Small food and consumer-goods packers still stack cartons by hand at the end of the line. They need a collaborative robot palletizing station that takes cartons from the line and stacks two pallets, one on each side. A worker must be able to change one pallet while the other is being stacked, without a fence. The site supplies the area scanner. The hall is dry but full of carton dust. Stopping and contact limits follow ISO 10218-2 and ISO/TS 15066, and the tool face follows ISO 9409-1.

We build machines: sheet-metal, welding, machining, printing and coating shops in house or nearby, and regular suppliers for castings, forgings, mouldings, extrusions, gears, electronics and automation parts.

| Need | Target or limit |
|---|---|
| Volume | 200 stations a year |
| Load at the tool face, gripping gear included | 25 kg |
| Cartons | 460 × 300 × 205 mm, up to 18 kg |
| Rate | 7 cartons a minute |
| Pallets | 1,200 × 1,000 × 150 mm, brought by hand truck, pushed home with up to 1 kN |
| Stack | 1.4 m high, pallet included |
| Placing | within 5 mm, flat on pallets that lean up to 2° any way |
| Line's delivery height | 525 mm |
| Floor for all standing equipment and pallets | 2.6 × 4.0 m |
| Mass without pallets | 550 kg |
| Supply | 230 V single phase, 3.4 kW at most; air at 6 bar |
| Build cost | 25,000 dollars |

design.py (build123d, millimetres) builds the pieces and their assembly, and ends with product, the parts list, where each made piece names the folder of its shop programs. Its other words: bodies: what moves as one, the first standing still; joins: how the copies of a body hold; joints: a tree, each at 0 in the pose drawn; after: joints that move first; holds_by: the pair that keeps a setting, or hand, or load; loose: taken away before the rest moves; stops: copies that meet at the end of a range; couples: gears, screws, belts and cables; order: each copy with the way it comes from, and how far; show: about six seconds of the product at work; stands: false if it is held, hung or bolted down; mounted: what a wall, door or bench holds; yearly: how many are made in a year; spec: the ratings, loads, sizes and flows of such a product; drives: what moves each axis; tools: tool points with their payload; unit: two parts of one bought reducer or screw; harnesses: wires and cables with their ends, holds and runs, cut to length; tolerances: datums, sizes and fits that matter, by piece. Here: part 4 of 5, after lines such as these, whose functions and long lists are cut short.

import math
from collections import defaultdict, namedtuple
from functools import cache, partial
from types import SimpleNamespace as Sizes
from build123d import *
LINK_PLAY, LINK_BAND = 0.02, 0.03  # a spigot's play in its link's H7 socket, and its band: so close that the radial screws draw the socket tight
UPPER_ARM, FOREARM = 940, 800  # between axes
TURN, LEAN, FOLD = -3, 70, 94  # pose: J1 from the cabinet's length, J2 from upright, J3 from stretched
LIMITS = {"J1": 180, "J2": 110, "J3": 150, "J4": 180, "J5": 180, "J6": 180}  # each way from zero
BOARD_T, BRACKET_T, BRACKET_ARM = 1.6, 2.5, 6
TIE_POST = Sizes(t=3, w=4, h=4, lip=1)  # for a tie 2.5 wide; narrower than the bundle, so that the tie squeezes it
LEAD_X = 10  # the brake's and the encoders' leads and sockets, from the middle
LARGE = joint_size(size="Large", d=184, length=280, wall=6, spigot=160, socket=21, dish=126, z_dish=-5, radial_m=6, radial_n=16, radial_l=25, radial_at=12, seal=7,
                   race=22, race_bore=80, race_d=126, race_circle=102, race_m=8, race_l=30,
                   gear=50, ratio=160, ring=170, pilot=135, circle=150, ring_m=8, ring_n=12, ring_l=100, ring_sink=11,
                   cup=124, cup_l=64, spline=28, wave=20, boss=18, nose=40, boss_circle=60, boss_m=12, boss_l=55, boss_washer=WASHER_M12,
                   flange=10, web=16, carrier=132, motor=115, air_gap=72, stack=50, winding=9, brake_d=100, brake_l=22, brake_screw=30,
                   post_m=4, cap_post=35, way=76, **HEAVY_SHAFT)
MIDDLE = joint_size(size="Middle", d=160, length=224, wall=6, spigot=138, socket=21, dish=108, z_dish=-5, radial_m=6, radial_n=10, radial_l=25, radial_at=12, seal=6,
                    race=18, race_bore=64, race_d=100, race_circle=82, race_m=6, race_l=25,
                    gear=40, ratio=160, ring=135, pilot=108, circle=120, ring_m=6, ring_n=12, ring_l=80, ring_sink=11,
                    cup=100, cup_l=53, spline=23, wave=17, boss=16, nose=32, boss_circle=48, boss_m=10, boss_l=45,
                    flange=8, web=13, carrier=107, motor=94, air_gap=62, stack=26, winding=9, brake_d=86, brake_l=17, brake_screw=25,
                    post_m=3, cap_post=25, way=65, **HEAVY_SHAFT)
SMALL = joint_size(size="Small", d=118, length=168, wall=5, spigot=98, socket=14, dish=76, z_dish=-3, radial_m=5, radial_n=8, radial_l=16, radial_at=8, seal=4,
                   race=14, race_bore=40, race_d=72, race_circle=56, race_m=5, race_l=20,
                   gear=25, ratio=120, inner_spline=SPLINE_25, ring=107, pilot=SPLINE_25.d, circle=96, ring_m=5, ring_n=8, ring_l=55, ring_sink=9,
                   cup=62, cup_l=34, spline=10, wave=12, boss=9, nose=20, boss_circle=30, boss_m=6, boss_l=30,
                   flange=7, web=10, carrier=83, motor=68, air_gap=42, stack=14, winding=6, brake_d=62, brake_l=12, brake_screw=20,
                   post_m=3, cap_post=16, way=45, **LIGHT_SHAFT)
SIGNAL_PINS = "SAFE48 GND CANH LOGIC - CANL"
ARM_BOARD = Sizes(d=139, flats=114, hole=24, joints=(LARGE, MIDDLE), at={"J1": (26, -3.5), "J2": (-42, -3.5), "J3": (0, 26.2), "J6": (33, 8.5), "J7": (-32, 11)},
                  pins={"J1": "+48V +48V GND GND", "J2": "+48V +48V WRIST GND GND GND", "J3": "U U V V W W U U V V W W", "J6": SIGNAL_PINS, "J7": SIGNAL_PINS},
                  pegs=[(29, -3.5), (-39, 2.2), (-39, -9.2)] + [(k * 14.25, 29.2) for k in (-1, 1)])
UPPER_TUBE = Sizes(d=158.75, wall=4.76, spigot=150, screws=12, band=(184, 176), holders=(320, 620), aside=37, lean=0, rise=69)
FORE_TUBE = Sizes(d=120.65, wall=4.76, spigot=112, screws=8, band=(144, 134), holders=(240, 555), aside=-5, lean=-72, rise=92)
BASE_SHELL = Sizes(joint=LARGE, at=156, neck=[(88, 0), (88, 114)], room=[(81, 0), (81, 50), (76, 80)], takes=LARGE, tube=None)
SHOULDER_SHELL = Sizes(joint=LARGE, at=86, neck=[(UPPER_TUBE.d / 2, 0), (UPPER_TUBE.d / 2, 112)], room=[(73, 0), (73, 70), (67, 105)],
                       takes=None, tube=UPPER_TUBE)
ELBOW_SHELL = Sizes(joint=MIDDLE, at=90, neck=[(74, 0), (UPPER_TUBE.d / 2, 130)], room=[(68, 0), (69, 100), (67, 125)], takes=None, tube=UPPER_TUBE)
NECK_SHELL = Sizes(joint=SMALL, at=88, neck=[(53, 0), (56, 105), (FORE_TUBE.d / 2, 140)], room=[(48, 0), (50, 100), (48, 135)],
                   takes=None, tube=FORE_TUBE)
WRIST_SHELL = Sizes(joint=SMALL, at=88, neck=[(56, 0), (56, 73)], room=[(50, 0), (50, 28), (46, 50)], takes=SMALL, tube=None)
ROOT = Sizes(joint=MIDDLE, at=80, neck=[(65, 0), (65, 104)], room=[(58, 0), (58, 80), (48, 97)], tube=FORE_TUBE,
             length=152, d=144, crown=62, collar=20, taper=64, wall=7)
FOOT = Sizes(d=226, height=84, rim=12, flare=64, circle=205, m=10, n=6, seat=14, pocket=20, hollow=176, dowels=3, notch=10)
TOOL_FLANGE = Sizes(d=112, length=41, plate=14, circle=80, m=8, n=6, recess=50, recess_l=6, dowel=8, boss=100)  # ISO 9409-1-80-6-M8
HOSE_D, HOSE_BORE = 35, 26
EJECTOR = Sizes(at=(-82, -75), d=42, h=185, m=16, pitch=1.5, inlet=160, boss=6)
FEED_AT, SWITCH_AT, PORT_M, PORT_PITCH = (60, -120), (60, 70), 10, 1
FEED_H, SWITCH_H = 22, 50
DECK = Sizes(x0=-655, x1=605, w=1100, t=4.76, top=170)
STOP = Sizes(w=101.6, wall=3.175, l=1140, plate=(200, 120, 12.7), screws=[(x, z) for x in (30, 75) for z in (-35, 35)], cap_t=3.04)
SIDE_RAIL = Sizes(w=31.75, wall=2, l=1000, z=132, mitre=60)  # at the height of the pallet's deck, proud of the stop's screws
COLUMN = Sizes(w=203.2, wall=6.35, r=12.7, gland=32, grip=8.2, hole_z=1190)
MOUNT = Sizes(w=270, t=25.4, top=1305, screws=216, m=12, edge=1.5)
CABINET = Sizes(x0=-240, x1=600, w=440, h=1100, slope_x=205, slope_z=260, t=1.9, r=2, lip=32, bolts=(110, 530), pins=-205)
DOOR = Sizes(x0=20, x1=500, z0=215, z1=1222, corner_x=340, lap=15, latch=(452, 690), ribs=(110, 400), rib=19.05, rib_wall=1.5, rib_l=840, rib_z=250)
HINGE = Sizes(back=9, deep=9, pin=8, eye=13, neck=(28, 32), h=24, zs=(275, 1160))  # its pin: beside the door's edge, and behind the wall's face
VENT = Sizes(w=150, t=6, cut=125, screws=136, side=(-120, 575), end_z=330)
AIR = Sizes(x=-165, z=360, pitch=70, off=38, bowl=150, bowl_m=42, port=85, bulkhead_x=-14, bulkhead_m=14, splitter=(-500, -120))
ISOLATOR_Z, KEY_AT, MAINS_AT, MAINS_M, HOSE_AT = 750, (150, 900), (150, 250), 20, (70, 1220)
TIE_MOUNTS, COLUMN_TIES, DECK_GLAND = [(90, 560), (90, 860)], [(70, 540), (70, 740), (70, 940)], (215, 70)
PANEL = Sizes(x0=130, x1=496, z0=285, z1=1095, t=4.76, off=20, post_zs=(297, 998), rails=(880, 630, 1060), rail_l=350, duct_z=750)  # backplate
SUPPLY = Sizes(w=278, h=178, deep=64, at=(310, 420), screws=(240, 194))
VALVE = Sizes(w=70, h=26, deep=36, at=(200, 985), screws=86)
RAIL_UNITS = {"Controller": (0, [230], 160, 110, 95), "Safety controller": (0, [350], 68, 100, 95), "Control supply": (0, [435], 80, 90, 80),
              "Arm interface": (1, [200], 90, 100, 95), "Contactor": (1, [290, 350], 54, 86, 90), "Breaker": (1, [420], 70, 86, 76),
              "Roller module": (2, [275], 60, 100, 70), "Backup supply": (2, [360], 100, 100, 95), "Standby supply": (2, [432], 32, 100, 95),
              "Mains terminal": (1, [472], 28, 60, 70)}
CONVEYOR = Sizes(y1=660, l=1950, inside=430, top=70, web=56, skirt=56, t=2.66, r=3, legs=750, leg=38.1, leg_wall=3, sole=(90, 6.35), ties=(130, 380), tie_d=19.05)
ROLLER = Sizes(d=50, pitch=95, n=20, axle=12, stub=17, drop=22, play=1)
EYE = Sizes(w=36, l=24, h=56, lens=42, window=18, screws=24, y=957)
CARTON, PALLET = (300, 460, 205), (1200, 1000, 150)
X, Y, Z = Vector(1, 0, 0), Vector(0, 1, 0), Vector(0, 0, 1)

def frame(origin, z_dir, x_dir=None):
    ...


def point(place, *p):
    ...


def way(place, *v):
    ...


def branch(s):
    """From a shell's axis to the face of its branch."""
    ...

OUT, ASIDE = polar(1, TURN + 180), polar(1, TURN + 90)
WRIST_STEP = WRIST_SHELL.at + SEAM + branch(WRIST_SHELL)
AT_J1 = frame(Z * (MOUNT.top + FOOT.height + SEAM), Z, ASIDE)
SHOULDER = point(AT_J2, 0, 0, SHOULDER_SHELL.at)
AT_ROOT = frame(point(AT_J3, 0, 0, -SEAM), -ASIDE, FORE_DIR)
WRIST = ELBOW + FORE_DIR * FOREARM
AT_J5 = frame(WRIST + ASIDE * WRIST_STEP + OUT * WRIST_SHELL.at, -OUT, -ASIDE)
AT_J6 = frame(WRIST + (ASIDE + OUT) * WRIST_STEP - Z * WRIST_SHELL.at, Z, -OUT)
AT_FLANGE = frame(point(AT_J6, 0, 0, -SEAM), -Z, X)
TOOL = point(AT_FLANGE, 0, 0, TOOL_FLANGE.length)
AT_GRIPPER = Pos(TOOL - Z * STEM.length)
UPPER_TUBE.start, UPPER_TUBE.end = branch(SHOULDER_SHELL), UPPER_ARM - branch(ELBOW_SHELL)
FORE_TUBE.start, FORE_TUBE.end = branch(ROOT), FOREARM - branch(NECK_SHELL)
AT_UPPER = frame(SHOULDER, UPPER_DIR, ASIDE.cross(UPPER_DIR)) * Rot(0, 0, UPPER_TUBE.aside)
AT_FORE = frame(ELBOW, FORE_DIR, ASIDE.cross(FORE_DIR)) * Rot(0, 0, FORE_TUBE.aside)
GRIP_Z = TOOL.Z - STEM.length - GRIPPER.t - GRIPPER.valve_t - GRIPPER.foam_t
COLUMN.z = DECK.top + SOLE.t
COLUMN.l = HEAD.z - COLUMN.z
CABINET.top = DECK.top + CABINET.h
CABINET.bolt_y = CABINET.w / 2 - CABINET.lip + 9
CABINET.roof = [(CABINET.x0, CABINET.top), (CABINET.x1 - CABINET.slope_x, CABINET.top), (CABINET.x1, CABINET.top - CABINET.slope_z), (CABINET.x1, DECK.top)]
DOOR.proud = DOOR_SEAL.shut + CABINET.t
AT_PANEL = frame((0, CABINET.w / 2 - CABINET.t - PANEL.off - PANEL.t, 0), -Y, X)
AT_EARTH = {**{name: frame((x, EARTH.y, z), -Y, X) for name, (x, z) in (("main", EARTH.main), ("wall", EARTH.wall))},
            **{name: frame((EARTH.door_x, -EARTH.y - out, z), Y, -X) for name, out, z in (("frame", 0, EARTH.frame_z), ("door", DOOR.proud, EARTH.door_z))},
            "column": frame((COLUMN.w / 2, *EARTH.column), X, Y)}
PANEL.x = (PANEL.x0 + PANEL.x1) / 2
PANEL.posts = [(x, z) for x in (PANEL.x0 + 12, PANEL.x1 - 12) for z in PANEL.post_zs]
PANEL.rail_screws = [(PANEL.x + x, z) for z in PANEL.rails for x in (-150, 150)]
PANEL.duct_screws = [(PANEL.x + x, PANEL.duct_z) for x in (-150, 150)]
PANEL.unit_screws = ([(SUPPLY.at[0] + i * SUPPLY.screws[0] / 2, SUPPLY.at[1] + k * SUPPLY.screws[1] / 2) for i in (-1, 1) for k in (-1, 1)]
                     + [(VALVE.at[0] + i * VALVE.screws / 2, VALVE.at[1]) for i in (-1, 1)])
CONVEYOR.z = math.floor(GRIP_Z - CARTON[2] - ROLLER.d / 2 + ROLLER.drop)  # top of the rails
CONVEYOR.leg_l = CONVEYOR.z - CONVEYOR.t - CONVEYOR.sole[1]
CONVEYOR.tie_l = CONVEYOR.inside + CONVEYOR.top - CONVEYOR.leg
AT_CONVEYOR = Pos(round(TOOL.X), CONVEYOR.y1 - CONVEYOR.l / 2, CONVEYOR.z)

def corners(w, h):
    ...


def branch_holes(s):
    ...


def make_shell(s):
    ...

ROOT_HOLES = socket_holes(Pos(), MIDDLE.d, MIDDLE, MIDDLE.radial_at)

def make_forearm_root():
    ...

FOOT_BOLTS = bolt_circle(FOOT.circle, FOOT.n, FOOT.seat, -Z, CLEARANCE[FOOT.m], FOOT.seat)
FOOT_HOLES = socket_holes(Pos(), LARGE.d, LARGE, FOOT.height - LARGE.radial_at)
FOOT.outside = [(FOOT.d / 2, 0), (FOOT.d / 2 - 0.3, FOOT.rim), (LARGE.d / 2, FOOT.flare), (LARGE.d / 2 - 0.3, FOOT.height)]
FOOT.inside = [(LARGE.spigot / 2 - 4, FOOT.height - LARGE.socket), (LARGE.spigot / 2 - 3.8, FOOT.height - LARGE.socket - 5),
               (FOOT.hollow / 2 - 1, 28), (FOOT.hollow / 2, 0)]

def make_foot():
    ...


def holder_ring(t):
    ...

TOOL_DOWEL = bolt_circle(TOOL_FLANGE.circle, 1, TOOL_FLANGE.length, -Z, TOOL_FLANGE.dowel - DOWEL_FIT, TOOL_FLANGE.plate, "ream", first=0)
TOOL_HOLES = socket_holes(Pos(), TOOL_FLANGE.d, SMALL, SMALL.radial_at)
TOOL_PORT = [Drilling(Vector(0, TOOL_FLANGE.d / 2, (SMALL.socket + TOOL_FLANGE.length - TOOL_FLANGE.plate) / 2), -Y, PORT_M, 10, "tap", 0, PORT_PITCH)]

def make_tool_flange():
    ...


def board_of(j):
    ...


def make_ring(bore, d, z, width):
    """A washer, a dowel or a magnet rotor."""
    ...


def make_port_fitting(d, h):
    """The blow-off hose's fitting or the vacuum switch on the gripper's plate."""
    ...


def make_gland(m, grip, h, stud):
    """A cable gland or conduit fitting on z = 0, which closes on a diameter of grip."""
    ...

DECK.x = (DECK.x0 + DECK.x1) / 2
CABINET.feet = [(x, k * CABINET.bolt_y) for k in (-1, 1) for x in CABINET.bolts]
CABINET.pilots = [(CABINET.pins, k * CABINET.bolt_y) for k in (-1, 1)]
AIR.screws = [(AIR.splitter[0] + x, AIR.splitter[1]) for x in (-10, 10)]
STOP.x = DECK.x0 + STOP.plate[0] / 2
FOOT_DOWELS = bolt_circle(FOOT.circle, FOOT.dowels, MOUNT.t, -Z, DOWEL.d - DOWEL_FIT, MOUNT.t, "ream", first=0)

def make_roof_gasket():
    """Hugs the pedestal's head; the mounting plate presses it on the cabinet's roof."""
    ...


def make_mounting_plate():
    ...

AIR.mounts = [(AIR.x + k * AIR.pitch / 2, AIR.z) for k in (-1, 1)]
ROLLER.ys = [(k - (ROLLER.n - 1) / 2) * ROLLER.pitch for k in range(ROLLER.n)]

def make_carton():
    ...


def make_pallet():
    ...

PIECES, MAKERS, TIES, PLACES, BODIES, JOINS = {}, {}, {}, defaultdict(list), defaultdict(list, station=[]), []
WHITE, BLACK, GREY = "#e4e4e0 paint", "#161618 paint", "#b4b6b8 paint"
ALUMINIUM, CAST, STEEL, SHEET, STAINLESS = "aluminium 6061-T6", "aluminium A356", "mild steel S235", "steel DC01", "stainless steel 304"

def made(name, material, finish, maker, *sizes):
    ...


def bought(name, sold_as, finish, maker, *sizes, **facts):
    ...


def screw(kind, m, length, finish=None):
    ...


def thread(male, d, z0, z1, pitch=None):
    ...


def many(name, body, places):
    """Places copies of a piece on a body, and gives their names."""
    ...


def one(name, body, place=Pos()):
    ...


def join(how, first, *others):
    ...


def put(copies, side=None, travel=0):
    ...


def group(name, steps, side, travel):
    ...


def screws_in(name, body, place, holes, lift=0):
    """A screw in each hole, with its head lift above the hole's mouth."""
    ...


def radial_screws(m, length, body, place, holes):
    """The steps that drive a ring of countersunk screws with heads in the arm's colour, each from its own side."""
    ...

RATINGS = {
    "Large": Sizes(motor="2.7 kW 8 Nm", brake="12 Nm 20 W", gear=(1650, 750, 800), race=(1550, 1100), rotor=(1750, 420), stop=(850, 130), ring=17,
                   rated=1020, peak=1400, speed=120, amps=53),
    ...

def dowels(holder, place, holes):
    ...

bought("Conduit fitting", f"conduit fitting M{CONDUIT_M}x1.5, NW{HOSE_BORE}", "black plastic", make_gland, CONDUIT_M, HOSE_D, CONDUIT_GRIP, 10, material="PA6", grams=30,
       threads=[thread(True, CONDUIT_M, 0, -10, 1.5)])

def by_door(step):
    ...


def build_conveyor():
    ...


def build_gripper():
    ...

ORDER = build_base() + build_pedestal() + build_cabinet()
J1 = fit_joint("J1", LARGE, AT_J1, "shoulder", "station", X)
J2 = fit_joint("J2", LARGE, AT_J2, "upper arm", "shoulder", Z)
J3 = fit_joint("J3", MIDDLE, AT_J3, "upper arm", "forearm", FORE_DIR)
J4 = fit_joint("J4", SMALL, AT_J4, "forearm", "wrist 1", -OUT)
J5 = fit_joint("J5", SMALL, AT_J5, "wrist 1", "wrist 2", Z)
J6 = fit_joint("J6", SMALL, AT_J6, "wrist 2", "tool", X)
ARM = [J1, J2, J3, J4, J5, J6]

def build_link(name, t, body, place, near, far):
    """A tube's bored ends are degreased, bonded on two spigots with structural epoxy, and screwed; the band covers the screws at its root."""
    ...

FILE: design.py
def build_arm():
    for c, name, s, body in ((J1, "Base shell", BASE_SHELL, "shoulder"), (J2, "Shoulder shell", SHOULDER_SHELL, "upper arm"), (J3, "Elbow shell", ELBOW_SHELL, "upper arm"),
                             (J4, "Wrist neck shell", NECK_SHELL, "forearm"), (J5, "Wrist shell", WRIST_SHELL, "wrist 1"), (J6, "Wrist shell", WRIST_SHELL, "wrist 2")):
        c.shell, c.s = one(made(name, CAST, WHITE, make_shell, s), body, c.place), s
        join("press", c.shell, c.seal)

    def fixed(j, body, place, holes):
        return radial_screws(j.radial_m, j.radial_l, body, place, holes)

    top = Pos(0, 0, MOUNT.top)
    mount = one(made("Mounting plate", STEEL, "nickel", make_mounting_plate), "station", top * Pos(0, 0, -MOUNT.t))
    gasket = one(made("Roof gasket", "foam", "black rubber", make_roof_gasket), "station", Pos(0, 0, CABINET.top))
    gland = one(bought("Arm gland", f"split cable gland M{COLUMN.gland}x1.5, for cables with their plugs on", "black plastic", make_gland, COLUMN.gland, COLUMN.grip, 20, 8,
                       material="PC", grams=25, threads=[thread(True, COLUMN.gland, 0, -8, 1.5)]), "station", frame((COLUMN.w / 2, 0, COLUMN.hole_z), X))
    foot = one(made("Arm foot", CAST, WHITE, make_foot), "station", top)
    root = one(made("Forearm root", CAST, WHITE, make_forearm_root), "forearm", AT_ROOT)
    flange = one(made("Tool flange", ALUMINIUM, "#9a9c9e aluminium", make_tool_flange), "tool", AT_FLANGE)
    dowel = one(bought("Tool dowel", "ISO2338 8x16", "steel", make_ring, 0, TOOL_FLANGE.dowel, 0, 16), "tool", AT_FLANGE * Pos(TOOL_DOWEL[0].at - Z * 10))
    port = screws_in(bought("Tool socket", "panel socket M8, 3-pole, with JST GH header and CAN terminator", "nickel", make_port_fitting, 11, 10, material="brass", grams=10,
                            threads=[thread(True, PORT_M, 0, -6, PORT_PITCH)]), "tool", AT_FLANGE, TOOL_PORT)
    join("press", flange, dowel)
    return [
        put(gasket, Z, 30), put(mount, Z, 30),
        put(many(screw("Cap", MOUNT.m, 30), "station", [top * Pos(x, y, -MOUNT.m - 0.5) for x, y in corners(MOUNT.screws, MOUNT.screws)]), Z, 60),
        put(dowels(mount, top * Pos(0, 0, -MOUNT.t), FOOT_DOWELS), Z, 30), put(foot, Z, 50), put(screws_in(screw("Cap", FOOT.m, 35), "station", top, FOOT_BOLTS), Z, 120),
        *group("base joint", [put(J1.shell), *J1.steps, *J1.drive], Z, 50), *fixed(LARGE, "station", top, FOOT_HOLES),
        by_door({**put(gland), "path": [X * 40, Z * -60, Y * -CABINET.w]}),
        *group("upper arm", [*build_link("Upper arm", UPPER_TUBE, "upper arm", AT_UPPER, J2.shell, J3.shell), *J2.steps, *J2.drive, *J3.steps, *J3.drive], ASIDE, 50),
        *fixed(LARGE, "shoulder", AT_J1, branch_holes(BASE_SHELL)),
        *group("forearm", [*build_link("Forearm", FORE_TUBE, "forearm", AT_FORE, root, J4.shell), *J4.steps], -ASIDE, 50), *fixed(MIDDLE, "forearm", AT_ROOT, ROOT_HOLES), *J4.drive,
        *group("wrist 1", [put(J5.shell), *J5.steps], ASIDE, 40), *fixed(SMALL, "wrist 1", AT_J5, branch_holes(WRIST_SHELL)), *J5.drive,
        *group("wrist 2", [put(J6.shell), *J6.steps], OUT, 40), *fixed(SMALL, "wrist 2", AT_J6, branch_holes(WRIST_SHELL)), *J6.drive,
        *group("tool flange", [put(flange), put(dowel, -Z, 30), put(port, -Y, 20)], -Z, 40), *fixed(SMALL, "tool", AT_FLANGE, TOOL_HOLES),
        *(step for c in ARM for step in c.closing)]


ORDER += build_arm() + build_gripper() + build_conveyor()
bought("Pallet", "plastic pallet 1200x1000", "#2a5ca8 plastic", make_pallet, material="HDPE", grams=14000, prop=True)
PALLET_AT = {name: Vector(DECK.x0 + STOP.w + PALLET[0] / 2, k * ((DECK.w + PALLET[1]) / 2 + SIDE_RAIL.w)) for name, k in (("near pallet", -1), ("far pallet", 1))}
PALLETS = [one("Pallet", name, Pos(at)) for name, at in PALLET_AT.items()]
ORDER += [put(PALLETS, X, 1300),
          put(one(bought("Carton", "carton 460x300x205", "#8a6444 card", make_carton, material="card", grams=450, prop=True), "tool", Pos(TOOL.X, TOOL.Y, GRIP_Z)), -Y, 1900)]


# ---------------------------------------------------------------- wiring and air
# 230 V, 16 A: cord, terminal block, isolator; breaker C16, drive supply; breaker C4, control supply.
# 48 V from the drive supply: through both contactors in series, on two poles each, to the arm interface, and along the trunk from board to board.
# One pole is the motors' bus (+48V: electronic breaker, shunt regulator; beyond the elbow WRIST, with a slow 12 A fuse on the elbow's board).
# The other (SAFE48) feeds the brakes alone; a motor that generates cannot reach it. LOGIC, from the standby supply, feeds the joints' controllers and stays on.
# The controller plans moves within 3000 W (62 A) for a second and 33 A r.m.s. (1600 W). The breaker carries 35 A without end and trips on the same sum;
# that is 17.5 A on each Mega-Fit contact, which is rated for 23. Rated torque at full speed takes about 2950 W on J1 or J2: one axis at a time, for a second.
# Each joint's board drives its motor (socket J3: 73, 42 or 18 A at peak), lifts its brake (J4, fused at 1 A) and reads both its encoders (J5).
# CAN runs as a twisted pair from the safety controller past the controller and along the trunk, and ends in the tool socket's terminator.
# 24 V, 6 A, from the control supply: fan, the safety controller's outputs, and the backup supply. That keeps controller, screen, valves, the safety controller's
# logic and the standby supply going for 20 minutes without mains. Earth runs to the cabinet, and from there to the door and to the pedestal.
#
# The safety controller compares each joint's two channels, and takes three fields from the site's area scanner:
# - someone at the left or the right pallet: that side is barred to the arm, which goes on stacking the other pallet. The operator's end is always barred;
# - someone within the arm's reach: 250 mm/s, and a stop at 140 N. In the field in which the arm works: a monitored standstill with the drives on (category 2);
# - the stop button, an outside stop, an overrun limit or channels that differ: its relay output cuts the motor rollers' supply (SAFE24) at once. The drives ramp down;
#   after 0.5 s the contactors drop out whatever they do, and the springs set the brakes (category 1). With no scanner on its socket the arm does not start.
# To free a person, with or without mains: a joint is chosen on the screen, and the brake release key is held. That feeds the brakes' line from the standby supply
# through a diode; the motors' bus stays dead. The joint's bridge shorts its windings, so that it moves only slowly, by hand or under its load.
CUT = {  # free lengths, stretch by stretch
    "Large motor": [115], "Large brake": [50], "Large encoders": [40], "Middle motor": [95], "Middle brake": [55], "Middle encoders": [50],
    "Small motor": [84], "Small brake": [54], "Small encoders": [44], "Tool socket": [32, 235],
    "Base trunk": [28, 34, 68, 74, 528, 185, 145, 145, 165], "Shoulder trunk": [28, 34, 35, 40, 348], "Upper arm trunk": [35, 40, 23, 30, 963],
    "Forearm trunk": [29, 33, 20, 27, 1048], "Wrist 1 trunk": [22, 28, 20, 27, 218], "Wrist 2 trunk": [22, 28, 20, 27, 218],
    "Mains cord": [400, 465], "Isolator feed": [300], "Breaker feed": [350], "Contactor feed": [71], "Contactor bridge": [115],
    "48 V return": [63], "Safety inputs": [155, 155, 390, 265, 190, 398],
    "Drive supply feed": [270], "Control supply feed": [160], "Cabinet earth": [125], "Drive supply earth": [160], "48 V": [135],
    "Backup feed": [80], "Controller supply": [70], "Safety backup": [75], "Standby feed": [55], "Roller feed": [80], "Roller bus": [70],
    "Standby": [180, 95, 433], "Key state": [255], "Safety supply": [211], "Contactor 1 coil": [183], "Contactor 2 coil": [147], "Safety bus": [201], "CAN": [135],
    "Stop button": [370], "Buttons": [115, 125, 195, 140, 120, 140, 170, 170], "Touchscreen": [410], "Fan": [180, 310, 260], "Valve": [33],
    "Air supply": [960], "Air branch": [560], "Air inlet": [335], "Air outlet": [48], "Valve air": [890],
    "Gripper conduit": [360, 395, 475, 1400, 302, 920, 317, 1100, 275, 370, 340], "Pedestal earth": [255], "Door earth": [275],
    "Conveyor": [170, 170, 170, 170, 385, 385, 385, 210, 190, 485, 213, 450, 385, 303, 325, 390, 210, 210, 310]}
FUSES = {"+48V": 35, "WRIST": 12, "SAFE48": 2.5, "LOGIC": 0.5}
HARNESSES = []
AIR_HOSE, BLOW_HOSE = "PU hose 8x6", "PU hose 6x4"
ELBOW_LOOP = [[-660, 305, 1935], [-805, 235, 1990], [-910, 145, 2005], [-980, 60, 1950], [-1015, 5, 1830]]
WRIST_LOOP = [[-1235, 0, 1225], [-1400, 65, 1170], [-1500, 215, 1130], [-1525, 395, 1095], [-1445, 435, 1005]]  # it bows toward the far side


def harness(name, ends, runs, cut=None, **more):
    """A run lists its ends, holds and points, and last how it is covered or laid."""
    lengths = iter(CUT[cut or name])

    def laid(run):
        *stops, last, how = run if isinstance(run[-1], dict) else [*run, {}]
        return {"via": [item for stop in stops for item in ((stop, next(lengths)) if isinstance(stop, str) else (stop,))] + [last], **how}

    HARNESSES.append({"name": name, "ends": ends, "runs": [laid(run) for run in runs], **more})


def end_on(copy, by, place, at, out, row=X, **more):
    return {"on": copy, "by": by, "at": point(place, *at), "out": way(place, out), "row": way(place, row), **more}


def hold(copy, place, *at):
    return {"by": copy, "at": point(place, *at), "along": way(place, Z)}


def straight(nets, size, colours, amps):
    """Wires from end a to end b, pin for pin."""
    return [[net, f"a.{k}", f"b.{k}", f"{size} {colour}", amps] for k, (net, colour) in enumerate(zip(nets.split(), colours.split()), 1)]


def cable(kind, nets, colours, amps, ends="ab"):
    return {"kind": kind, "from": ends[0], "to": ends[1],
            "cores": [[net, str(k), str(k), colour, amps] for k, (net, colour) in enumerate(zip(nets.split(), colours.split()), 1)]}


def wire_joint(c):
    """The leads of motor, brake and encoders rise between cartridge and shell, and turn in over the board's edge. All come with their plugs on."""
    j, b = c.j, board_of(c.j)
    phases = b.pins["J3"].split()
    colours = " ".join({"U": "red", "V": "white", "W": "black"}[net] for net in phases)
    rim = -math.sqrt(j.brake_d ** 2 / 4 - LEAD_X ** 2)
    gauge, per_wire = {"Large": "AWG14", "Middle": "AWG16", "Small": "AWG16"}[j.size], RATINGS[j.size].amps * 3 / len(phases)
    winding = Vector(0, j.motor / 2 - 3, j.z_leads + j.winding / 2)
    step, row = (2.2, 3) if j is SMALL else (3, 6)
    leads = {str(k + 1): point(c.place, winding + X * step * (k % row - (row - 1) / 2) + Z * step * (k // row - (len(phases) / row - 1) / 2)) for k in range(len(phases))}
    for name, copy, ref, (x, y, z), past, spread, wires in (
            ("motor", c.stator, "J3", winding, j.way, {"pins": leads}, straight(b.pins["J3"], f"{gauge} PTFE", colours, per_wire)),
            ("brake", c.brake, "J4", (-LEAD_X, rim, j.z_encoder - 4), -b.flats / 2 - 4, {"pitch": 2}, straight("FUSED BRAKE", "AWG24 PTFE", "red blue", 0.4)),
            ("encoders", c.reader, "J5", (LEAD_X, rim, j.z_encoder + 3), -b.flats / 2 - 4, {"pitch": 1},
             straight("+3V3 GND SCK MISO CS1 CS2", "AWG28 PTFE", "red black orange violet white blue", 0.1))):
        harness(f"{c.axis} {name}", {"a": end_on(copy, "lead", c.place, (x, y, z), Y * math.copysign(1, y), **spread),
                                     "b": {"board": c.board, "ref": ref, "after": c.last}},
                [["a", point(c.place, x, past, z + 10), point(c.place, x, past, j.z_board - 2), "b"]], f"{j.size} {name}", wires=wires, after=copy)


TRUNK_SOCKETS = {"side": ("J1", "J6"), "middle": ("J2", "J7")}


def trunk_plugs(end, c, where, after):
    return {f"{end} {kind}": {"board": c.board, "ref": ref, "after": after, "keyed": "each plug reaches only its own socket"}
            for kind, ref in zip(("power", "signal"), TRUNK_SOCKETS[where])}


def trunk_tie(c, where, after):
    """A heat-stabilised tie over a turn of silicone tape draws the bundle against the bracket's post."""
    return {"tie": c.bracket, "at": point(c.place, c.j.way * (where == "side"), 0, c.j.z_bracket + BRACKET_T + TIE_POST.h / 2), "along": way(c.place, Z), "after": after}

def pin_numbers(pins, net):
    return [str(k) for k, pin in enumerate(pins.split(), 1) if pin == net]


def trunk_wires(near, far):
    """Between two power sockets with these pins: two wires for each pole as far as the elbow, one from there on. The amps are those of the fuses."""
    bus, size = ("+48V", "AWG12") if "+48V" in near and "+48V" in far else ("WRIST", "AWG16")
    poles, (high, low) = len(pin_numbers(far, bus)), (pin_numbers(SIGNAL_PINS, net) * 2 for net in ("CANH", "CANL"))
    power = [[net, f"a power.{i}", f"b power.{k}", f"{size} PTFE {colour}", amps / poles]
             for net, colour, amps in ((bus, "red", FUSES[bus]), ("GND", "black", FUSES[bus] + FUSES["SAFE48"] + FUSES["LOGIC"]))
             for i, k in zip(pin_numbers(near, net), pin_numbers(far, net))]
    small = [[net, f"a signal.{k}", f"b signal.{k}", f"AWG22 PTFE {colour}", FUSES[net]]
             for net, colour in (("SAFE48", "orange"), ("LOGIC", "violet")) for k in pin_numbers(SIGNAL_PINS, net)]
    return {"wires": power + small, "cables": [{"kind": "2x0.22 twisted robot cable", "d": 2, "from": "a signal", "to": "b signal",
                                                "cores": [["CANH", *high, "white", 0.1], ["CANL", *low, "blue", 0.1]]}]}


def wire_arm():
    """Each trunk is finished and tested before it is fitted, and passes its joint's tube one plug after the other: Mega-Fit 2x2 (18.2 over corners) in
    a bore of 21.2, XT30 (11.5) and Nano-Fit 2x3 (10.7) in 12.6. The links part at the plugs on the next board."""
    def past_motor(c):
        """From the side post into the shell's branch."""
        z = c.s.at + (c.s.room[-1][0] - 22 if c.s.tube else 0)
        return [point(c.place, c.j.way, 0, z + 22), point(c.place, c.j.way + 6.5, 0, z + 6.5), point(c.place, c.j.way + 22, 0, z)]

    def in_tube(c):
        return [point(c.place, 0, 0, z) for z in (c.j.z_shield, c.j.z_race)]

    for c in ARM:
        wire_joint(c)
    tails = [["a power", "a"], ["a signal", "a"], ["b", "b power"], ["b", "b signal"]]
    # The base joint's trunk passes the mounting plate and the column's side hole, and the split gland closes round it
    gland, later = "Arm gland-1", {"after": "Arm gland-1"}
    harness("Base trunk", {**trunk_plugs("a", J1, "middle", J1.last), "b power": front_socket("Arm interface-1", "Mega-Fit 2x2", 205, **later),
                           "b signal": front_socket("Arm interface-1", "Nano-Fit 2x3", 185, **later)},
            [*tails, ["a", *in_tube(J1), Z * MOUNT.top, Vector(25, 0, COLUMN.hole_z + 25), "g"],
             ["g", Vector(150, -5, COLUMN.hole_z - 35), "t1", "t2", "t3", Vector(120, -10, 700), "b", {"cover": "braid"}]],
            holds={"a": trunk_tie(J1, "middle", J1.bracket), "g": {**hold(gland, PLACES["Arm gland"][0], 0, 0, 12), **later}, "b": {"at": Vector(180, 30, 640), "along": X + 2 * Y - Z},
                   **{f"t{k}": {**tie, **later} for k, tie in enumerate(TIES["Column-1"][len(COLUMN_TIES):], 1)}},
            **trunk_wires(ARM_BOARD.pins["J2"], ARM_BOARD.pins["J1"]), after=J1.bracket)
    through_root = [point(AT_ROOT, *p) for p in ((0, 0, 30), (15, 0, ROOT.at - 15), (55, 0, ROOT.at))]
    for name, own, start, points, other in (
            ("Shoulder", J2, "middle", in_tube(J2) + past_motor(J1)[::-1], J1),
            ("Upper arm", J2, "side", past_motor(J2) + past_motor(J3)[::-1], J3),
            ("Forearm", J3, "middle", in_tube(J3) + through_root + past_motor(J4)[:0:-1], J4),
            ("Wrist 1", J4, "middle", in_tube(J4) + past_motor(J5)[::-1], J5),
            ("Wrist 2", J5, "middle", in_tube(J5) + past_motor(J6)[::-1], J6)):
        tied, plugged = ["@upper arm"] * 2 if other is J1 else (other.bracket, other.last)
        harness(f"{name} trunk", {**trunk_plugs("a", own, start, own.last), **trunk_plugs("b", other, "side", plugged)},
                [*tails, ["a", *points, "b", {"cover": "ties"} if start == "side" else {}]],
                holds={"a": trunk_tie(own, start, own.bracket), "b": trunk_tie(other, "side", tied)},
                **trunk_wires(board_of(own.j).pins[TRUNK_SOCKETS[start][0]], board_of(other.j).pins["J1"]), after=own.bracket)
    port = PLACES["Tool socket"][0]
    harness("Tool socket", {"a": trunk_plugs("a", J6, "middle", J6.last)["a signal"], "b": end_on("Tool socket-1", "JST GH 3", port, (0, 0, -6), -Z)},
            [["a", "c"], ["c", *in_tube(J6), point(port, 0, 0, -30), "b"]], holds={"c": trunk_tie(J6, "middle", J6.bracket)}, after=J6.bracket,
            cables=[{"kind": "3x0.14 twisted robot cable", "d": 2.2, "from": "a", "to": "b",
                     "cores": [[net, *pin_numbers(SIGNAL_PINS, net), str(k), colour, 0.1]
                               for k, (net, colour) in enumerate((("GND", "black"), ("CANH", "white"), ("CANL", "blue")), 1)]}])


def terminal(copy, x, side, deep, pitch=5):
    """A row of terminals on a rail unit's top (1) or bottom (-1), deep in front of the backplate."""
    rail, _, _, h, _ = RAIL_UNITS[copy[:-2]]
    return end_on(copy, "ferrule", AT_PANEL, (x, PANEL.rails[rail] + side * h / 2, deep), Y * side, pitch=pitch)


def front_socket(copy, by, x, **more):
    rail, *_, deep = RAIL_UNITS[copy[:-2]]
    return end_on(copy, by, AT_PANEL, (x, PANEL.rails[rail], deep), Z, **more)


def on_panel(*points):
    return [point(AT_PANEL, *p) for p in points]


def wire_cabinet():
    bench, fitted, earth = "Mains terminal-1", "@backplate", straight("PE", "2.5 mm2 flex", "green-yellow", 0)
    safety, in_duct, twisted = "Safety controller-1", {"dressed": True, "in": "Duct-1"}, {"cover": "twisted"}

    def link(name, a, b, points, after=bench, **contents):
        harness(name, {"a": a, "b": b}, [["a", *points, "b"]], after=after, **contents)

    def supply(x, pitch):
        return end_on("Drive supply-1", "ferrule", AT_PANEL, (x, SUPPLY.at[1] + SUPPLY.h / 2, 52), Y, pitch=pitch)

    def isolator(side):
        return end_on("Isolator-1", "ferrule", PLACES["Isolator"][0], (0, side * 32, -35), Y * side, pitch=14)

    def ring(copy, name, out=Y):
        return end_on(copy, "ring M6", AT_EARTH[name], (0, 0, 0), out, Z)

    def mains(stage, size="2.5 mm2", amps=14):
        return straight(f"L{stage} N{stage}", f"{size} 600 V", "brown blue", amps)

    def poles(nets):
        return [[net, f"a.{k}", f"b.{k}", *wire] for k, (net, wire) in enumerate(zip(nets.split(), (("10 mm2 flex red", FUSES["+48V"]), ("2.5 mm2 flex orange", FUSES["SAFE48"]))), 1)]

    # Mains and 48 V
    gland = PLACES["Mains gland"][0]
    harness("Mains cord", {"a": {"by": "open", "at": Vector(CABINET.x1 + 230, MAINS_AT[0], 6), "out": -X}, "b": terminal("Mains terminal-1", 472, -1, 45, 8)},
            [["a", point(gland, 0, -210, 130), point(gland, 0, -40, 100), "g", *on_panel((500, 275, 45), (472, 380, 45)), "b"]],
            holds={"g": hold("Mains gland-1", gland, 0, 0, 14)}, cables=[{**cable("3x2.5 mains cable", "L N PE", "brown blue green-yellow", 15), "d": 10}], after=fitted)
    link("Isolator feed", terminal("Mains terminal-1", 468, 1, 45, 8), isolator(1), on_panel((470, 692, 55), (520, 710, 110), (555, 800, 150), (563, 818, 180)), fitted, wires=mains("", amps=15))
    link("Breaker feed", isolator(-1), terminal("Breaker-1", 420, -1, 45, 17), on_panel((555, 640, 190), (450, 550, 110), (420, 550, 60)), fitted, wires=mains(1, amps=15))
    link("Drive supply feed", terminal("Breaker-1", 402, 1, 55, 17), supply(390, 10), on_panel((400, 704, 70), (395, 680, 100), (390, 580, 98), (390, 545, 60)), wires=mains(2))
    link("Control supply feed", terminal("Breaker-1", 444, 1, 56, 12), terminal("Control supply-1", 450, -1, 56, 8), on_panel((450, 720, 56)), wires=mains(3, "1.5 mm2", 1))
    link("Cabinet earth", end_on("Mains terminal-1", "ferrule", PLACES["Mains terminal"][0], (14, -15, 30), X, Y), ring("Weld boss-5", "main"), on_panel((530, 600, 20)), fitted, wires=earth)
    link("Pedestal earth", ring("Weld boss-6", "wall"), ring("Column-1", "column"), [[115, 180, 470], [110, 125, 480], [106, 70, 425]], "@cabinet", wires=earth)
    link("Door earth", ring("Weld boss-7", "frame", -Y), ring("Weld boss-8", "door"), [[75, -160, 1115]], "@door side", wires=earth)
    link("Drive supply earth", front_socket("Mains terminal-1", "ferrule", 480), supply(440, 10), on_panel((482, 610, 95), (470, 560, 70), (445, 535, 54)), wires=earth)
    link("Contactor feed", supply(350, 14), terminal("Contactor-2", 350, -1, 52, 14), [], wires=poles("DC DC"))
    link("Contactor bridge", terminal("Contactor-2", 355, 1, 62, 14), terminal("Contactor-1", 285, 1, 62, 14), on_panel((345, 703, 62), (295, 703, 62)), wires=poles("DC1 DC2"))
    link("48 V", terminal("Contactor-1", 295, -1, 52, 14), terminal("Arm interface-1", 220, -1, 52, 14), on_panel((285, 548, 52), (230, 545, 52)), wires=poles("+48V SAFE48"))
    link("48 V return", supply(185, 14), terminal("Arm interface-1", 185, -1, 52), [], wires=straight("GND", "10 mm2 flex", "black", 38))

    # Through the duct, at depths that keep them apart
    for name, deep, (a, xa), (b, xb), nets, colours, amps in (
            ("Safety supply", 24, ("Control supply-1", 430), (safety, 370), "+24V 0V", "red blue", 3),
            ("Contactor 1 coil", 32, (safety, 330), ("Contactor-1", 290), "K1 0V K1M1 K1M2", "red blue white grey", 0.2),
            ("Contactor 2 coil", 40, (safety, 350), ("Contactor-2", 350), "K2 0V K2M1 K2M2", "red blue white grey", 0.2),
            ("Safety bus", 48, (safety, 330), ("Controller-1", 270), "CANH CANL GND", "white blue black", 0.1),
            ("CAN", 24, ("Controller-1", 170), ("Arm interface-1", 170), "CANH CANL GND", "white blue black", 0.1)):
        sides = [1 if RAIL_UNITS[copy[:-2]][0] else -1 for copy in (a, b)]
        turns = on_panel((xa, PANEL.duct_z, deep), (xb, PANEL.duct_z, deep)) if xa != xb else []
        harness(name, {"a": terminal(a, xa, sides[0], deep, 4), "b": terminal(b, xb, sides[1], deep, 4)},
                [["a", *turns, "b", {**(in_duct if turns else {}), **(twisted if "CANH" in nets else {})}]], wires=straight(nets, "0.5 mm2", colours, amps), after=bench)

    # To and along the top rail
    for name, deep, a, b, nets, colours, amps in (
            ("Backup feed", 20, ("Control supply-1", 410, 1), ("Backup supply-1", 400, -1), "+24V 0V", "red blue", 3),
            ("Controller supply", 20, ("Backup supply-1", 318, -1), ("Controller-1", 302, 1), "UPS24 0V", "red blue", 2.2),
            ("Safety backup", 20, ("Backup supply-1", 360, -1), (safety, 360, 1), "UPS24 0V", "red blue", 0.3),
            ("Standby feed", 20, ("Backup supply-1", 395, 1), ("Standby supply-1", 430, 1), "UPS24 0V", "red blue", 1.5),
            ("Roller feed", 45, (safety, 324, 1), ("Roller module-1", 296, -1), "SAFE24 0V", "orange blue", 2.5),
            ("Roller bus", 30, ("Controller-1", 265, 1), ("Roller module-1", 265, -1), "UPS24 0V A B", "red blue white grey", 0.2)):
        harness(name, {"a": terminal(*a, deep, 4), "b": terminal(*b, deep, 4)}, [["a", "b", twisted if "bus" in name else {}]],
                wires=straight(nets, "0.5 mm2", colours, amps), after=bench)

    # Operator's side, fan and valve
    def button(name, k, contact=0):
        return end_on(f"{name}-{k + 1}", "ferrule", PLACES[name][k], (0, contact, -40), -Z, pitch=4)

    link("Stop button", button("Emergency stop", 0), front_socket(safety, "pluggable 5.08 4", 350), [Vector(450, -90, 940), Vector(360, 0, 880)], fitted,
         cables=[cable("4x0.5 control cable", "S11 S12 S21 S22", "brown white blue black", 0.1)])
    inputs = {"Scanner": "LEFT1 +24V LEFT2 RIGHT1 RIGHT2 NEAR1 0V NEAR2".split(), "Safety": "S31 S32 S41 S42".split()}
    leads = [(net, f"{name}.{pin}", colour) for name, nets in inputs.items()
             for pin, (net, colour) in enumerate(zip(nets, "white brown green yellow grey pink blue red".split()), 1)]
    harness("Safety inputs", {"io": terminal(safety, 350, -1, 62, 4),
                              **{name: end_on(f"{name} socket-1", "lead", PLACES[f"{name} socket"][0], (0, 0, -12), -Z, pitch=1.5) for name in inputs}},
            [*([name, "t1"] for name in inputs), ["t1", "t2", "t3", "t4", {"cover": "sleeve"}], ["t4", *on_panel((PANEL.x0, PANEL.duct_z, 62), (350, PANEL.duct_z, 62)), "io", in_duct]],
            holds={f"t{k}": tie for k, tie in enumerate(TIES["End wall-1"] + TIES["Back wall-1"], 1)},
            wires=[[net, lead, f"io.{k}", f"0.25 mm2 {colour}", 0.3] for k, (net, lead, colour) in enumerate(leads, 1)], after=fitted)
    harness("Standby", {"supply": terminal("Standby supply-1", 436, -1, 16, 4), "key": button("Brake release key", 0, -4), "arm": terminal("Arm interface-1", 230, 1, 16, 4)},
            [["supply", *on_panel((470, 955, 16)), "y"], ["key", *on_panel((520, 895, 32)), "y"],
             ["y", *on_panel((PANEL.x1 + 6, PANEL.duct_z, 14), (230, PANEL.duct_z, 14)), "arm", in_duct]],
            holds={"y": {"at": point(AT_PANEL, PANEL.x1 + 6, 850, 16), "along": -Z}},
            wires=[["LOGIC", "supply.1", "arm.1", "0.5 mm2 violet", FUSES["LOGIC"]], ["GND", "supply.2", "arm.2", "0.5 mm2 black", 1.3],
                   ["LOGIC", "supply.3", "key.1", "0.5 mm2 violet", 0.5], ["RESCUE", "key.2", "arm.3", "0.5 mm2 orange", 0.5]], after=fitted)
    link("Key state", button("Brake release key", 0, 4), terminal(safety, 372, 1, 70, 4), on_panel((510, 925, 75), (460, 955, 95), (395, 975, 80)), fitted,
         wires=straight("UPS24 KEY", "0.5 mm2", "red white", 0.1))
    buttons = {**{f"panel{k}": button("Panel button", k) for k in range(3)}, **{f"pallet{k}": button("Pallet button", k) for k in range(2)}}
    harness("Buttons", {"io": front_socket("Controller-1", "pluggable 3.81 10", 280), **buttons},
            [["io", Vector(285, 50, 895), "y", {"cover": "spiral"}], ["y", "slope", {"cover": "spiral"}], ["y", Vector(350, 20, 1040), "roof", {"cover": "spiral"}],
             *(["slope" if "panel" in name else "roof", name] for name in buttons)],
            holds={"y": {"at": Vector(330, 40, 935), "along": X + Z}, "slope": {"at": Vector(440, 50, 965), "along": X}, "roof": {"at": Vector(335, 0, 1110), "along": Z}},
            wires=[[net, f"io.{2 * k + pin}", f"{name}.{pin}", f"0.5 mm2 {colour}", 0.1] for k, name in enumerate(buttons)
                   for pin, net, colour in ((1, "+24V", "red"), (2, name.upper(), "white"))], after=fitted)
    link("Touchscreen", front_socket("Controller-1", "RJ45", 225), end_on("Touchscreen-1", "RJ45", PLACES["Touchscreen"][0], (-60, -40, -36), -Z),
         [Vector(240, 0, 895), Vector(330, -55, 990)], fitted, cables=[{"kind": "Cat6", "d": 6, "from": "a", "to": "b", "amps": 0.6}])
    harness("Fan", {"a": end_on("Filter fan-1", "lead", PLACES["Filter fan"][0], (50, VENT.cut / 2 - 0.5, -12), Y, pitch=2), "b": terminal("Control supply-1", 455, 1, 50)},
            [["a", "t1", "t2", *on_panel((560, 960, 85), (475, 965, 55)), "b", {"cover": "sleeve"}]],
            holds=dict(zip(("t1", "t2"), TIES["Hood-1"])),
            wires=straight("+24V 0V", "0.5 mm2", "red blue", 0.2), after=fitted)
    link("Valve", end_on("Vacuum valve-1", "lead", PLACES["Vacuum valve"][0], (0, -VALVE.h / 2, 20), -Y, pitch=3), terminal("Controller-1", VALVE.at[0], 1, 20, 4), [],
         wires=straight("GRIP DROP BLOW 0V +24V AIR", "0.5 mm2", "white grey violet blue brown black", 0.1))


def wire_conveyor():
    """Along the rail, down a leg, under the base and up through the deck."""
    rollers = {f"roller{k}": end_on(f"Motor roller-{k}", "lead", place, (0, 0, CONVEYOR.inside / 2 + ROLLER.stub), Z, pitch=2.2) for k, place in enumerate(PLACES["Motor roller"], 1)}
    tied_to = {"rail": "Conveyor rail-2", "leg": "Conveyor leg-4", "end": "End beam-1", "beam": "Inner beam-2", "column": "Column-1"}
    holds = {f"{name}{k}": tie for name, on in tied_to.items() for k, tie in enumerate(TIES[on], 1) if name != "column" or k <= len(COLUMN_TIES)}
    x, y, sleeve = holds["leg1"]["at"].X, holds["leg1"]["at"].Y, {"cover": "sleeve"}
    wires = [(net, f"{name}.{pin}", f"0.5 mm2 {colour}", 0.5) for name in rollers for pin, net, colour in ((1, "FEED", "red"), (2, "0V", "blue"))]
    wires += [(net, f"eye.{pin}", f"0.5 mm2 {colour}", 0.1) for pin, net, colour in ((1, "+24V", "brown"), (2, "0V", "blue"), (3, "CARTON", "black"))]
    harness("Conveyor", {"io": front_socket("Roller module-1", "pluggable 3.81 13", 275, fitted_in_place=True), **rollers,
                         "eye": end_on("Photocell-1", "lead", AT_CONVEYOR, (0, EYE.y + EYE.l / 2, 15), Y, pitch=2.2)},
            [*([f"roller{k}", f"rail{k}", sleeve] for k in range(1, 5)), ["rail1", "rail2", "rail3", "rail4", "leg1", sleeve],
             ["roller5", [x + 10, y + 85, CONVEYOR.z - 60], [x + 35, y + 30, CONVEYOR.z - 105], "leg1", sleeve],
             ["eye", *(point(AT_CONVEYOR, *p) for p in ((20, 1000, -20), (160, 920, -80))), [x - 35, y + 35, CONVEYOR.z - 105], "leg1", sleeve],
             ["leg1", "leg2", "end1", "beam1", "beam2", "g", "column1", "column2", "column3", [150, 50, 1045], [250, 45, 1060], "io", sleeve]],
            holds={**holds, "g": hold("Conveyor gland-1", PLACES["Conveyor gland"][0], 0, 0, 14)},
            wires=[[net, f"io.{k}", *rest] for k, (net, *rest) in enumerate(wires, 1)], after="@conveyor")


def wire_air():
    def hose(name, colour, a, b, *points):
        harness(name, {"a": a, "b": b}, [["a", *points, "b"]], cables=[{"kind": f"{colour} {AIR_HOSE}", "d": 8, "from": "a", "to": "b"}])

    def port(name, at, out):
        return {"on": f"{name}-1", "by": "fitting", "at": point(PLACES[name][0], *at), "out": way(PLACES[name][0], out)}

    def shop_air(y):
        return {"by": "open", "at": Vector(DECK.x0 - 260, y, 5), "out": X}

    hose("Air supply", "red", shop_air(-30), port("Air splitter", (30, 10, 10), X), [-780, -30, 205], [-715, -30, 305], [-615, -30, 320], [-495, -30, 270], [-380, -45, 185], [-400, -105, 180])
    # The blue hose leads the air on to the next machine
    hose("Air branch", "blue", shop_air(AIR.splitter[1]), port("Air splitter", (-30, 0, 10), -X), [-800, -120, 190], [-700, -120, 245])
    hose("Air inlet", "red", port("Air splitter", (30, -10, 10), X), port("Air unit", (-AIR.port, 0, AIR.off), -X), [-385, -190, 290])
    hose("Air outlet", "red", port("Air unit", (AIR.port, 0, AIR.off), X), port("Bulkhead elbow", (-18, 0, AIR.off), -X))
    hose("Valve air", "red", port("Bulkhead elbow", (0, 0, -20), -Z), port("Vacuum valve", (-20, 0, VALVE.deep), Z),
         Vector(10, -150, 390), Vector(140, -130, 700), Vector(170, 0, 950), Vector(180, 100, 985))

    # The conduit takes the ejector's air, the blow-off air and the vacuum switch's cable along the arm. Its bow at the wrist stays above the gripper's plate.
    # To let go, DROP vents the ejector and BLOW sends 250 l/min through the check valve into the chamber: its 0.6 l are filled in 0.25 s, and the arm
    # lifts once the switch reports it. If power or air fail, both non-return valves keep the vacuum in, and the carton is set down.
    # The controller bars the poses in which the gripper, its strut or the conduit would meet the arm, and those that lie beyond them
    wall, strut = PLACES["Conduit fitting"]
    holds = {"wall": hold("Conduit fitting-1", wall, 0, 0, 18), "strut": hold("Conduit fitting-2", strut, 0, 0, 18),
             **{f"{link} {k}": hold(f"{link} hose holder-{k}", place * holder_ring(t), 0, 0, 0) for link, t in (("Upper arm", UPPER_TUBE), ("Forearm", FORE_TUBE))
                for k, place in enumerate(PLACES[f"{link} hose holder"], 1)}}
    harness("Gripper conduit",
            {"valve": port("Vacuum valve", (-10, VALVE.h / 2, 24), Y), "blow": port("Vacuum valve", (15, VALVE.h / 2, 24), Y), "io": terminal("Controller-1", 232, 1, 60, 4),
             "ejector": port("Ejector", (0, -EJECTOR.d / 2 - EJECTOR.boss, EJECTOR.inlet), -Y), "chamber": port("Vacuum fitting", (0, 0, FEED_H), Z),
             "switch": end_on("Vacuum switch-1", "M8 3", PLACES["Vacuum switch"][0], (0, 0, SWITCH_H), Z)},
            [["valve", [150, 135, 1170], [85, 150, 1220], "wall"], ["blow", [175, 130, 1175], [85, 148, 1220], "wall"], ["io", [200, 120, 1170], [85, 145, 1220], "wall"],
             ["wall", [170, 480, 1200], [300, 600, 1370], [250, 470, 1570], [60, 270, 1670], [-120, 205, 1720], "Upper arm 1", "Upper arm 2",
              *ELBOW_LOOP, "Forearm 1", "Forearm 2", *WRIST_LOOP, "strut", {"cover": f"conduit {HOSE_BORE}"}],
             ["strut", *(point(AT_GRIPPER, *p) for p in ((-141, -55, 176), (-146, -140, 165), (-116, -180, 162), (-82, -145, 160))), "ejector"],
             ["strut", *(point(AT_GRIPPER, *p) for p in ((-135, -38, 178), (-90, -40, 172), (-20, -40, 168), (40, -65, 145), (60, -115, 75))), "chamber"],
             ["strut", *(point(AT_GRIPPER, *p) for p in ((-135, -32, 186), (-100, -20, 182), (-40, 40, 175), (45, 70, 150))), "switch"]], holds=holds,
            cables=[{"kind": f"red {AIR_HOSE}", "d": 8, "from": "valve", "to": "ejector"}, {"kind": f"red {BLOW_HOSE}", "d": 6, "from": "blow", "to": "chamber"},
                    cable("3x0.34 robot cable", "+24V 0V VACUUM", "brown blue black", 0.1, ("io", "switch"))])


wire_arm()
wire_cabinet()
wire_conveyor()
wire_air()


# ---------------------------------------------------------------- fits of the links
def fit(at, size):
    return {"features": [{"at": at, "size": size}]}


TOLERANCES = {
    **{f"{j.size} output flange": fit(Vector((j.spigot - LINK_PLAY) / 2, 0, j.z_radial), [LINK_PLAY - LINK_BAND, LINK_PLAY]) for j in (LARGE, MIDDLE, SMALL)},
    **{name: fit(Vector(j.spigot / 2, 0, z), "H7")
       for name, j, z in (("Arm foot", LARGE, FOOT.height - LARGE.radial_at), ("Forearm root", MIDDLE, MIDDLE.radial_at), ("Tool flange", SMALL, SMALL.radial_at))},
    **{name: fit(Vector(branch(s) - s.takes.radial_at, 0, s.at + s.takes.spigot / 2), "H7") for name, s in (("Base shell", BASE_SHELL), ("Wrist shell", WRIST_SHELL))}}

# ---------------------------------------------------------------- motion
AXES = dict(zip(LIMITS, (Z, -ASIDE, -ASIDE, -ASIDE, OUT, Z)))
POSE = dict(zip(LIMITS, (TURN, LEAN, FOLD, 90 - LEAN - FOLD, 0, -TURN)))  # from the arm stretched upright
DOOR_EDGE = Vector(HINGE.back, HINGE.deep + DOOR.proud)  # from the hinge's pin; it stops the open door on the wall
DOOR_OPEN = round(math.degrees(math.atan2(DOOR_EDGE.X, DOOR_EDGE.Y) + math.acos(HINGE.deep / DOOR_EDGE.length)), 1)


def reach(x, y, z, turn=0):
    """The joints' moves that bring the foam's middle to x, y, z, level and turned by turn."""
    aside, radius = TOOL.dot(ASIDE), math.hypot(x, y)
    out, up = math.sqrt(radius ** 2 - aside ** 2) - WRIST_STEP, z - GRIP_Z + WRIST.Z - SHOULDER.Z
    fold = math.acos((out ** 2 + up ** 2 - UPPER_ARM ** 2 - FOREARM ** 2) / (2 * UPPER_ARM * FOREARM))
    lean = math.atan2(out, up) - math.atan2(FOREARM * math.sin(fold), UPPER_ARM + FOREARM * math.cos(fold))
    j1, j2, j3 = math.degrees(math.atan2(-y, -x) + math.asin(aside / radius)) - TURN, math.degrees(lean) - LEAN, math.degrees(fold) - FOLD
    return {name: round(value, 1) for name, value in {"J1": j1, "J2": j2, "J3": j3, "J4": -j2 - j3, "J5": 0, "J6": turn - j1}.items()}


DROP = (-250, -1250, PALLET[2] + CARTON[2] + 4)
SHOW = [{"move": reach(TOOL.X, TOOL.Y, GRIP_Z + 450), "seconds": 1},
        {"move": {**reach(-950, -750, GRIP_Z + 550, 45), "J5": 20}, "seconds": 0.8},
        {"move": reach(*DROP[:2], DROP[2] + 500, 90), "seconds": 0.9},
        {"move": reach(*DROP, 90), "seconds": 1},
        {"move": reach(*DROP[:2], GRIP_Z + 450, 90), "seconds": 1},
        {"move": reach(-250, 1250, GRIP_Z + 450, -95), "seconds": 1.8},
        {"move": reach(TOOL.X, TOOL.Y, GRIP_Z + 450), "seconds": 1},
        {"move": dict.fromkeys(LIMITS, 0), "seconds": 0.8}]


@cache
def piece(name):
    return MAKERS[name]()


def copies(name):
    return [place * piece(name) for place in PLACES[name]]


if __name__ == "__main__":
    assembly = Compound(children=[
        *copies("Conduit fitting"),  # Conduit fitting
        *copies("Deck"),  # Deck
        *copies("End beam"),  # End beam
        *copies("Side beam"),  # Side beam
        *copies("Inner beam"),  # Inner beam
        *copies("Tapped bar"),  # Tapped bar
        *copies("Side rail"),  # Side rail
        *copies("Foot pad"),  # Foot pad
        *copies("Levelling foot"),  # Levelling foot
        *copies("Foot nut"),  # Foot nut
        *copies("Beam plug"),  # Beam plug
        *copies("Tie mount"),  # Tie mount
        *copies("Anchor bracket"),  # Anchor bracket
        *copies("Washer M8"),  # Washer M8
        *copies("Rivet nut M8"),  # Rivet nut M8
        *copies("Cap screw M8x25"),  # Cap screw M8x25
        *copies("Pallet stop"),  # Pallet stop
        *copies("Stop flange"),  # Stop flange
        *copies("Stop cap"),  # Stop cap
        *copies("Cap screw M8x30"),  # Cap screw M8x30
        *copies("Pedestal sole"),  # Pedestal sole
        *copies("Column"),  # Column
        *copies("Gusset"),  # Gusset
        *copies("Pedestal head"),  # Pedestal head
        *copies("Cap screw M12x45"),  # Cap screw M12x45
        *copies("Dowel"),  # Dowel
        *copies("Earth lock washer"),  # Earth lock washer
        *copies("Button screw M6x12"),  # Button screw M6x12
        *copies("Conveyor gland"),  # Conveyor gland
        *copies("Locknut M20"),  # Locknut M20
        *copies("Hood"),  # Hood
        *copies("Back wall"),  # Back wall
        *copies("Door wall"),  # Door wall
        *copies("End wall"),  # End wall
        *copies("Door rib"),  # Door rib
        *copies("Weld boss"),  # Weld boss
        *copies("Door"),  # Door
        *copies("Door gasket"),  # Door gasket
        *copies("Hinge pin"),  # Hinge pin
        *copies("Hinge eye"),  # Hinge eye
        *copies("Latch body"),  # Latch body
        *copies("Latch handle"),  # Latch handle
        *copies("Latch cam"),  # Latch cam
        *copies("Locknut M22"),  # Locknut M22
        *copies("Button screw M4x8"),  # Button screw M4x8
        *copies("Vent"),  # Vent
        *copies("Button screw M4x6"),  # Button screw M4x6
        *copies("Filter fan"),  # Filter fan
        *copies("Touchscreen"),  # Touchscreen
        *copies("Emergency stop"),  # Emergency stop
        *copies("Panel button"),  # Panel button
        *copies("Pallet button"),  # Pallet button
        *copies("Brake release key"),  # Brake release key
        *copies("Isolator knob"),  # Isolator knob
        *copies("Isolator"),  # Isolator
        *copies("Scanner socket"),  # Scanner socket
        *copies("Locknut M12"),  # Locknut M12
        *copies("Safety socket"),  # Safety socket
        *copies("Mains gland"),  # Mains gland
        *copies("Locknut M32"),  # Locknut M32
        *copies("Air unit"),  # Air unit
        *copies("Button screw M6x10"),  # Button screw M6x10
        *copies("Air bowl"),  # Air bowl
        *copies("Air gauge"),  # Air gauge
        *copies("Bulkhead elbow"),  # Bulkhead elbow
        *copies("Air splitter"),  # Air splitter
        *copies("Locknut M14"),  # Locknut M14
        *copies("Backplate"),  # Backplate
        *copies("Mounting rail"),  # Mounting rail
        *copies("Duct"),  # Duct
        *copies("Drive supply"),  # Drive supply
        *copies("Vacuum valve"),  # Vacuum valve
        *copies("Controller"),  # Controller
        *copies("Safety controller"),  # Safety controller
        *copies("Control supply"),  # Control supply
        *copies("Arm interface"),  # Arm interface
        *copies("Contactor"),  # Contactor
        *copies("Breaker"),  # Breaker
        *copies("Roller module"),  # Roller module
        *copies("Backup supply"),  # Backup supply
        *copies("Standby supply"),  # Standby supply
        *copies("Mains terminal"),  # Mains terminal
        *copies("Button screw M6x16"),  # Button screw M6x16
        *copies("Rivet nut M6"),  # Rivet nut M6
        *copies("Cap screw M6x20"),  # Cap screw M6x20
        *copies("Cap screw M4x25"),  # Cap screw M4x25
        *copies("Large motor carrier"),  # Large motor carrier
        *copies("Large end shield"),  # Large end shield
        *copies("Large rotor shaft"),  # Large rotor shaft
        *copies("Large stator"),  # Large stator
        *copies("Large rotor"),  # Large rotor
        *copies("Bearing 6808 inner ring"),  # Bearing 6808 inner ring
        *copies("Bearing 6808 outer ring"),  # Bearing 6808 outer ring
        *copies("Wave washer 52"),  # Wave washer 52
        *copies("Shaft seal 40"),  # Shaft seal 40
        *copies("Large circular spline"),  # Large circular spline
        *copies("Large flexspline"),  # Large flexspline
        *copies("Large wave generator"),  # Large wave generator
        *copies("Large gear case"),  # Large gear case
        *copies("Large output bearing outer ring"),  # Large output bearing outer ring
        *copies("Large output bearing inner ring"),  # Large output bearing inner ring
        *copies("Cap screw M8x100"),  # Cap screw M8x100
        *copies("Large output seal"),  # Large output seal
        *copies("Tube seal 25"),  # Tube seal 25
        *copies("Large O-ring"),  # Large O-ring
        *copies("Large output flange"),  # Large output flange
        *copies("Large output tube"),  # Large output tube
        *copies("Hardened washer M12"),  # Hardened washer M12
        *copies("Cap screw M12x55"),  # Cap screw M12x55
        *copies("Large brake"),  # Large brake
        *copies("Large brake disc"),  # Large brake disc
        *copies("Motor encoder ring 34"),  # Motor encoder ring 34
        *copies("Output encoder ring 25"),  # Output encoder ring 25
        *copies("Large encoder reader"),  # Large encoder reader
        *copies("Cap screw M4x30"),  # Cap screw M4x30
        *copies("Cap screw M4x16"),  # Cap screw M4x16
        *copies("Bearing 6705 inner ring"),  # Bearing 6705 inner ring
        *copies("Bearing 6705 outer ring"),  # Bearing 6705 outer ring
        *copies("Large board standoff"),  # Large board standoff
        *copies("Large cap standoff"),  # Large cap standoff
        *copies("Large cable bracket"),  # Large cable bracket
        *copies("Arm drive board"),  # Arm drive board
        *copies("Thermal foil"),  # Thermal foil
        *copies("Large heat block"),  # Large heat block
        *copies("Gap pad"),  # Gap pad
        *copies("Cap screw M3x8"),  # Cap screw M3x8
        *copies("Large cap gasket"),  # Large cap gasket
        *copies("Large cap"),  # Large cap
        *copies("Sunk screw M4x12"),  # Sunk screw M4x12
        *copies("Middle motor carrier"),  # Middle motor carrier
        *copies("Middle end shield"),  # Middle end shield
        *copies("Middle rotor shaft"),  # Middle rotor shaft
        *copies("Middle stator"),  # Middle stator
        *copies("Middle rotor"),  # Middle rotor
        *copies("Middle circular spline"),  # Middle circular spline
        *copies("Middle flexspline"),  # Middle flexspline
        *copies("Middle wave generator"),  # Middle wave generator
        *copies("Middle gear case"),  # Middle gear case
        *copies("Middle output bearing outer ring"),  # Middle output bearing outer ring
        *copies("Middle output bearing inner ring"),  # Middle output bearing inner ring
        *copies("Cap screw M6x80"),  # Cap screw M6x80
        *copies("Middle output seal"),  # Middle output seal
        *copies("Middle O-ring"),  # Middle O-ring
        *copies("Middle output flange"),  # Middle output flange
        *copies("Middle output tube"),  # Middle output tube
        *copies("Cap screw M6x25"),  # Cap screw M6x25
        *copies("Cap screw M10x45"),  # Cap screw M10x45
        *copies("Middle brake"),  # Middle brake
        *copies("Middle brake disc"),  # Middle brake disc
        *copies("Middle encoder reader"),  # Middle encoder reader
        *copies("Cap screw M3x25"),  # Cap screw M3x25
        *copies("Cap screw M3x16"),  # Cap screw M3x16
        *copies("Middle board standoff"),  # Middle board standoff
        *copies("Middle cap standoff"),  # Middle cap standoff
        *copies("Middle cable bracket"),  # Middle cable bracket
        *copies("Middle heat block"),  # Middle heat block
        *copies("Middle cap gasket"),  # Middle cap gasket
        *copies("Middle cap"),  # Middle cap
        *copies("Sunk screw M3x10"),  # Sunk screw M3x10
        *copies("Small motor carrier"),  # Small motor carrier
        *copies("Small end shield"),  # Small end shield

        *copies("Small rotor shaft"),  # Small rotor shaft
        *copies("Small stator"),  # Small stator
        *copies("Small rotor"),  # Small rotor
        *copies("Bearing 6805 inner ring"),  # Bearing 6805 inner ring
        *copies("Bearing 6805 outer ring"),  # Bearing 6805 outer ring
        *copies("Wave washer 37"),  # Wave washer 37
        *copies("Shaft seal 25"),  # Shaft seal 25
        *copies("Small circular spline"),  # Small circular spline
        *copies("Small flexspline"),  # Small flexspline
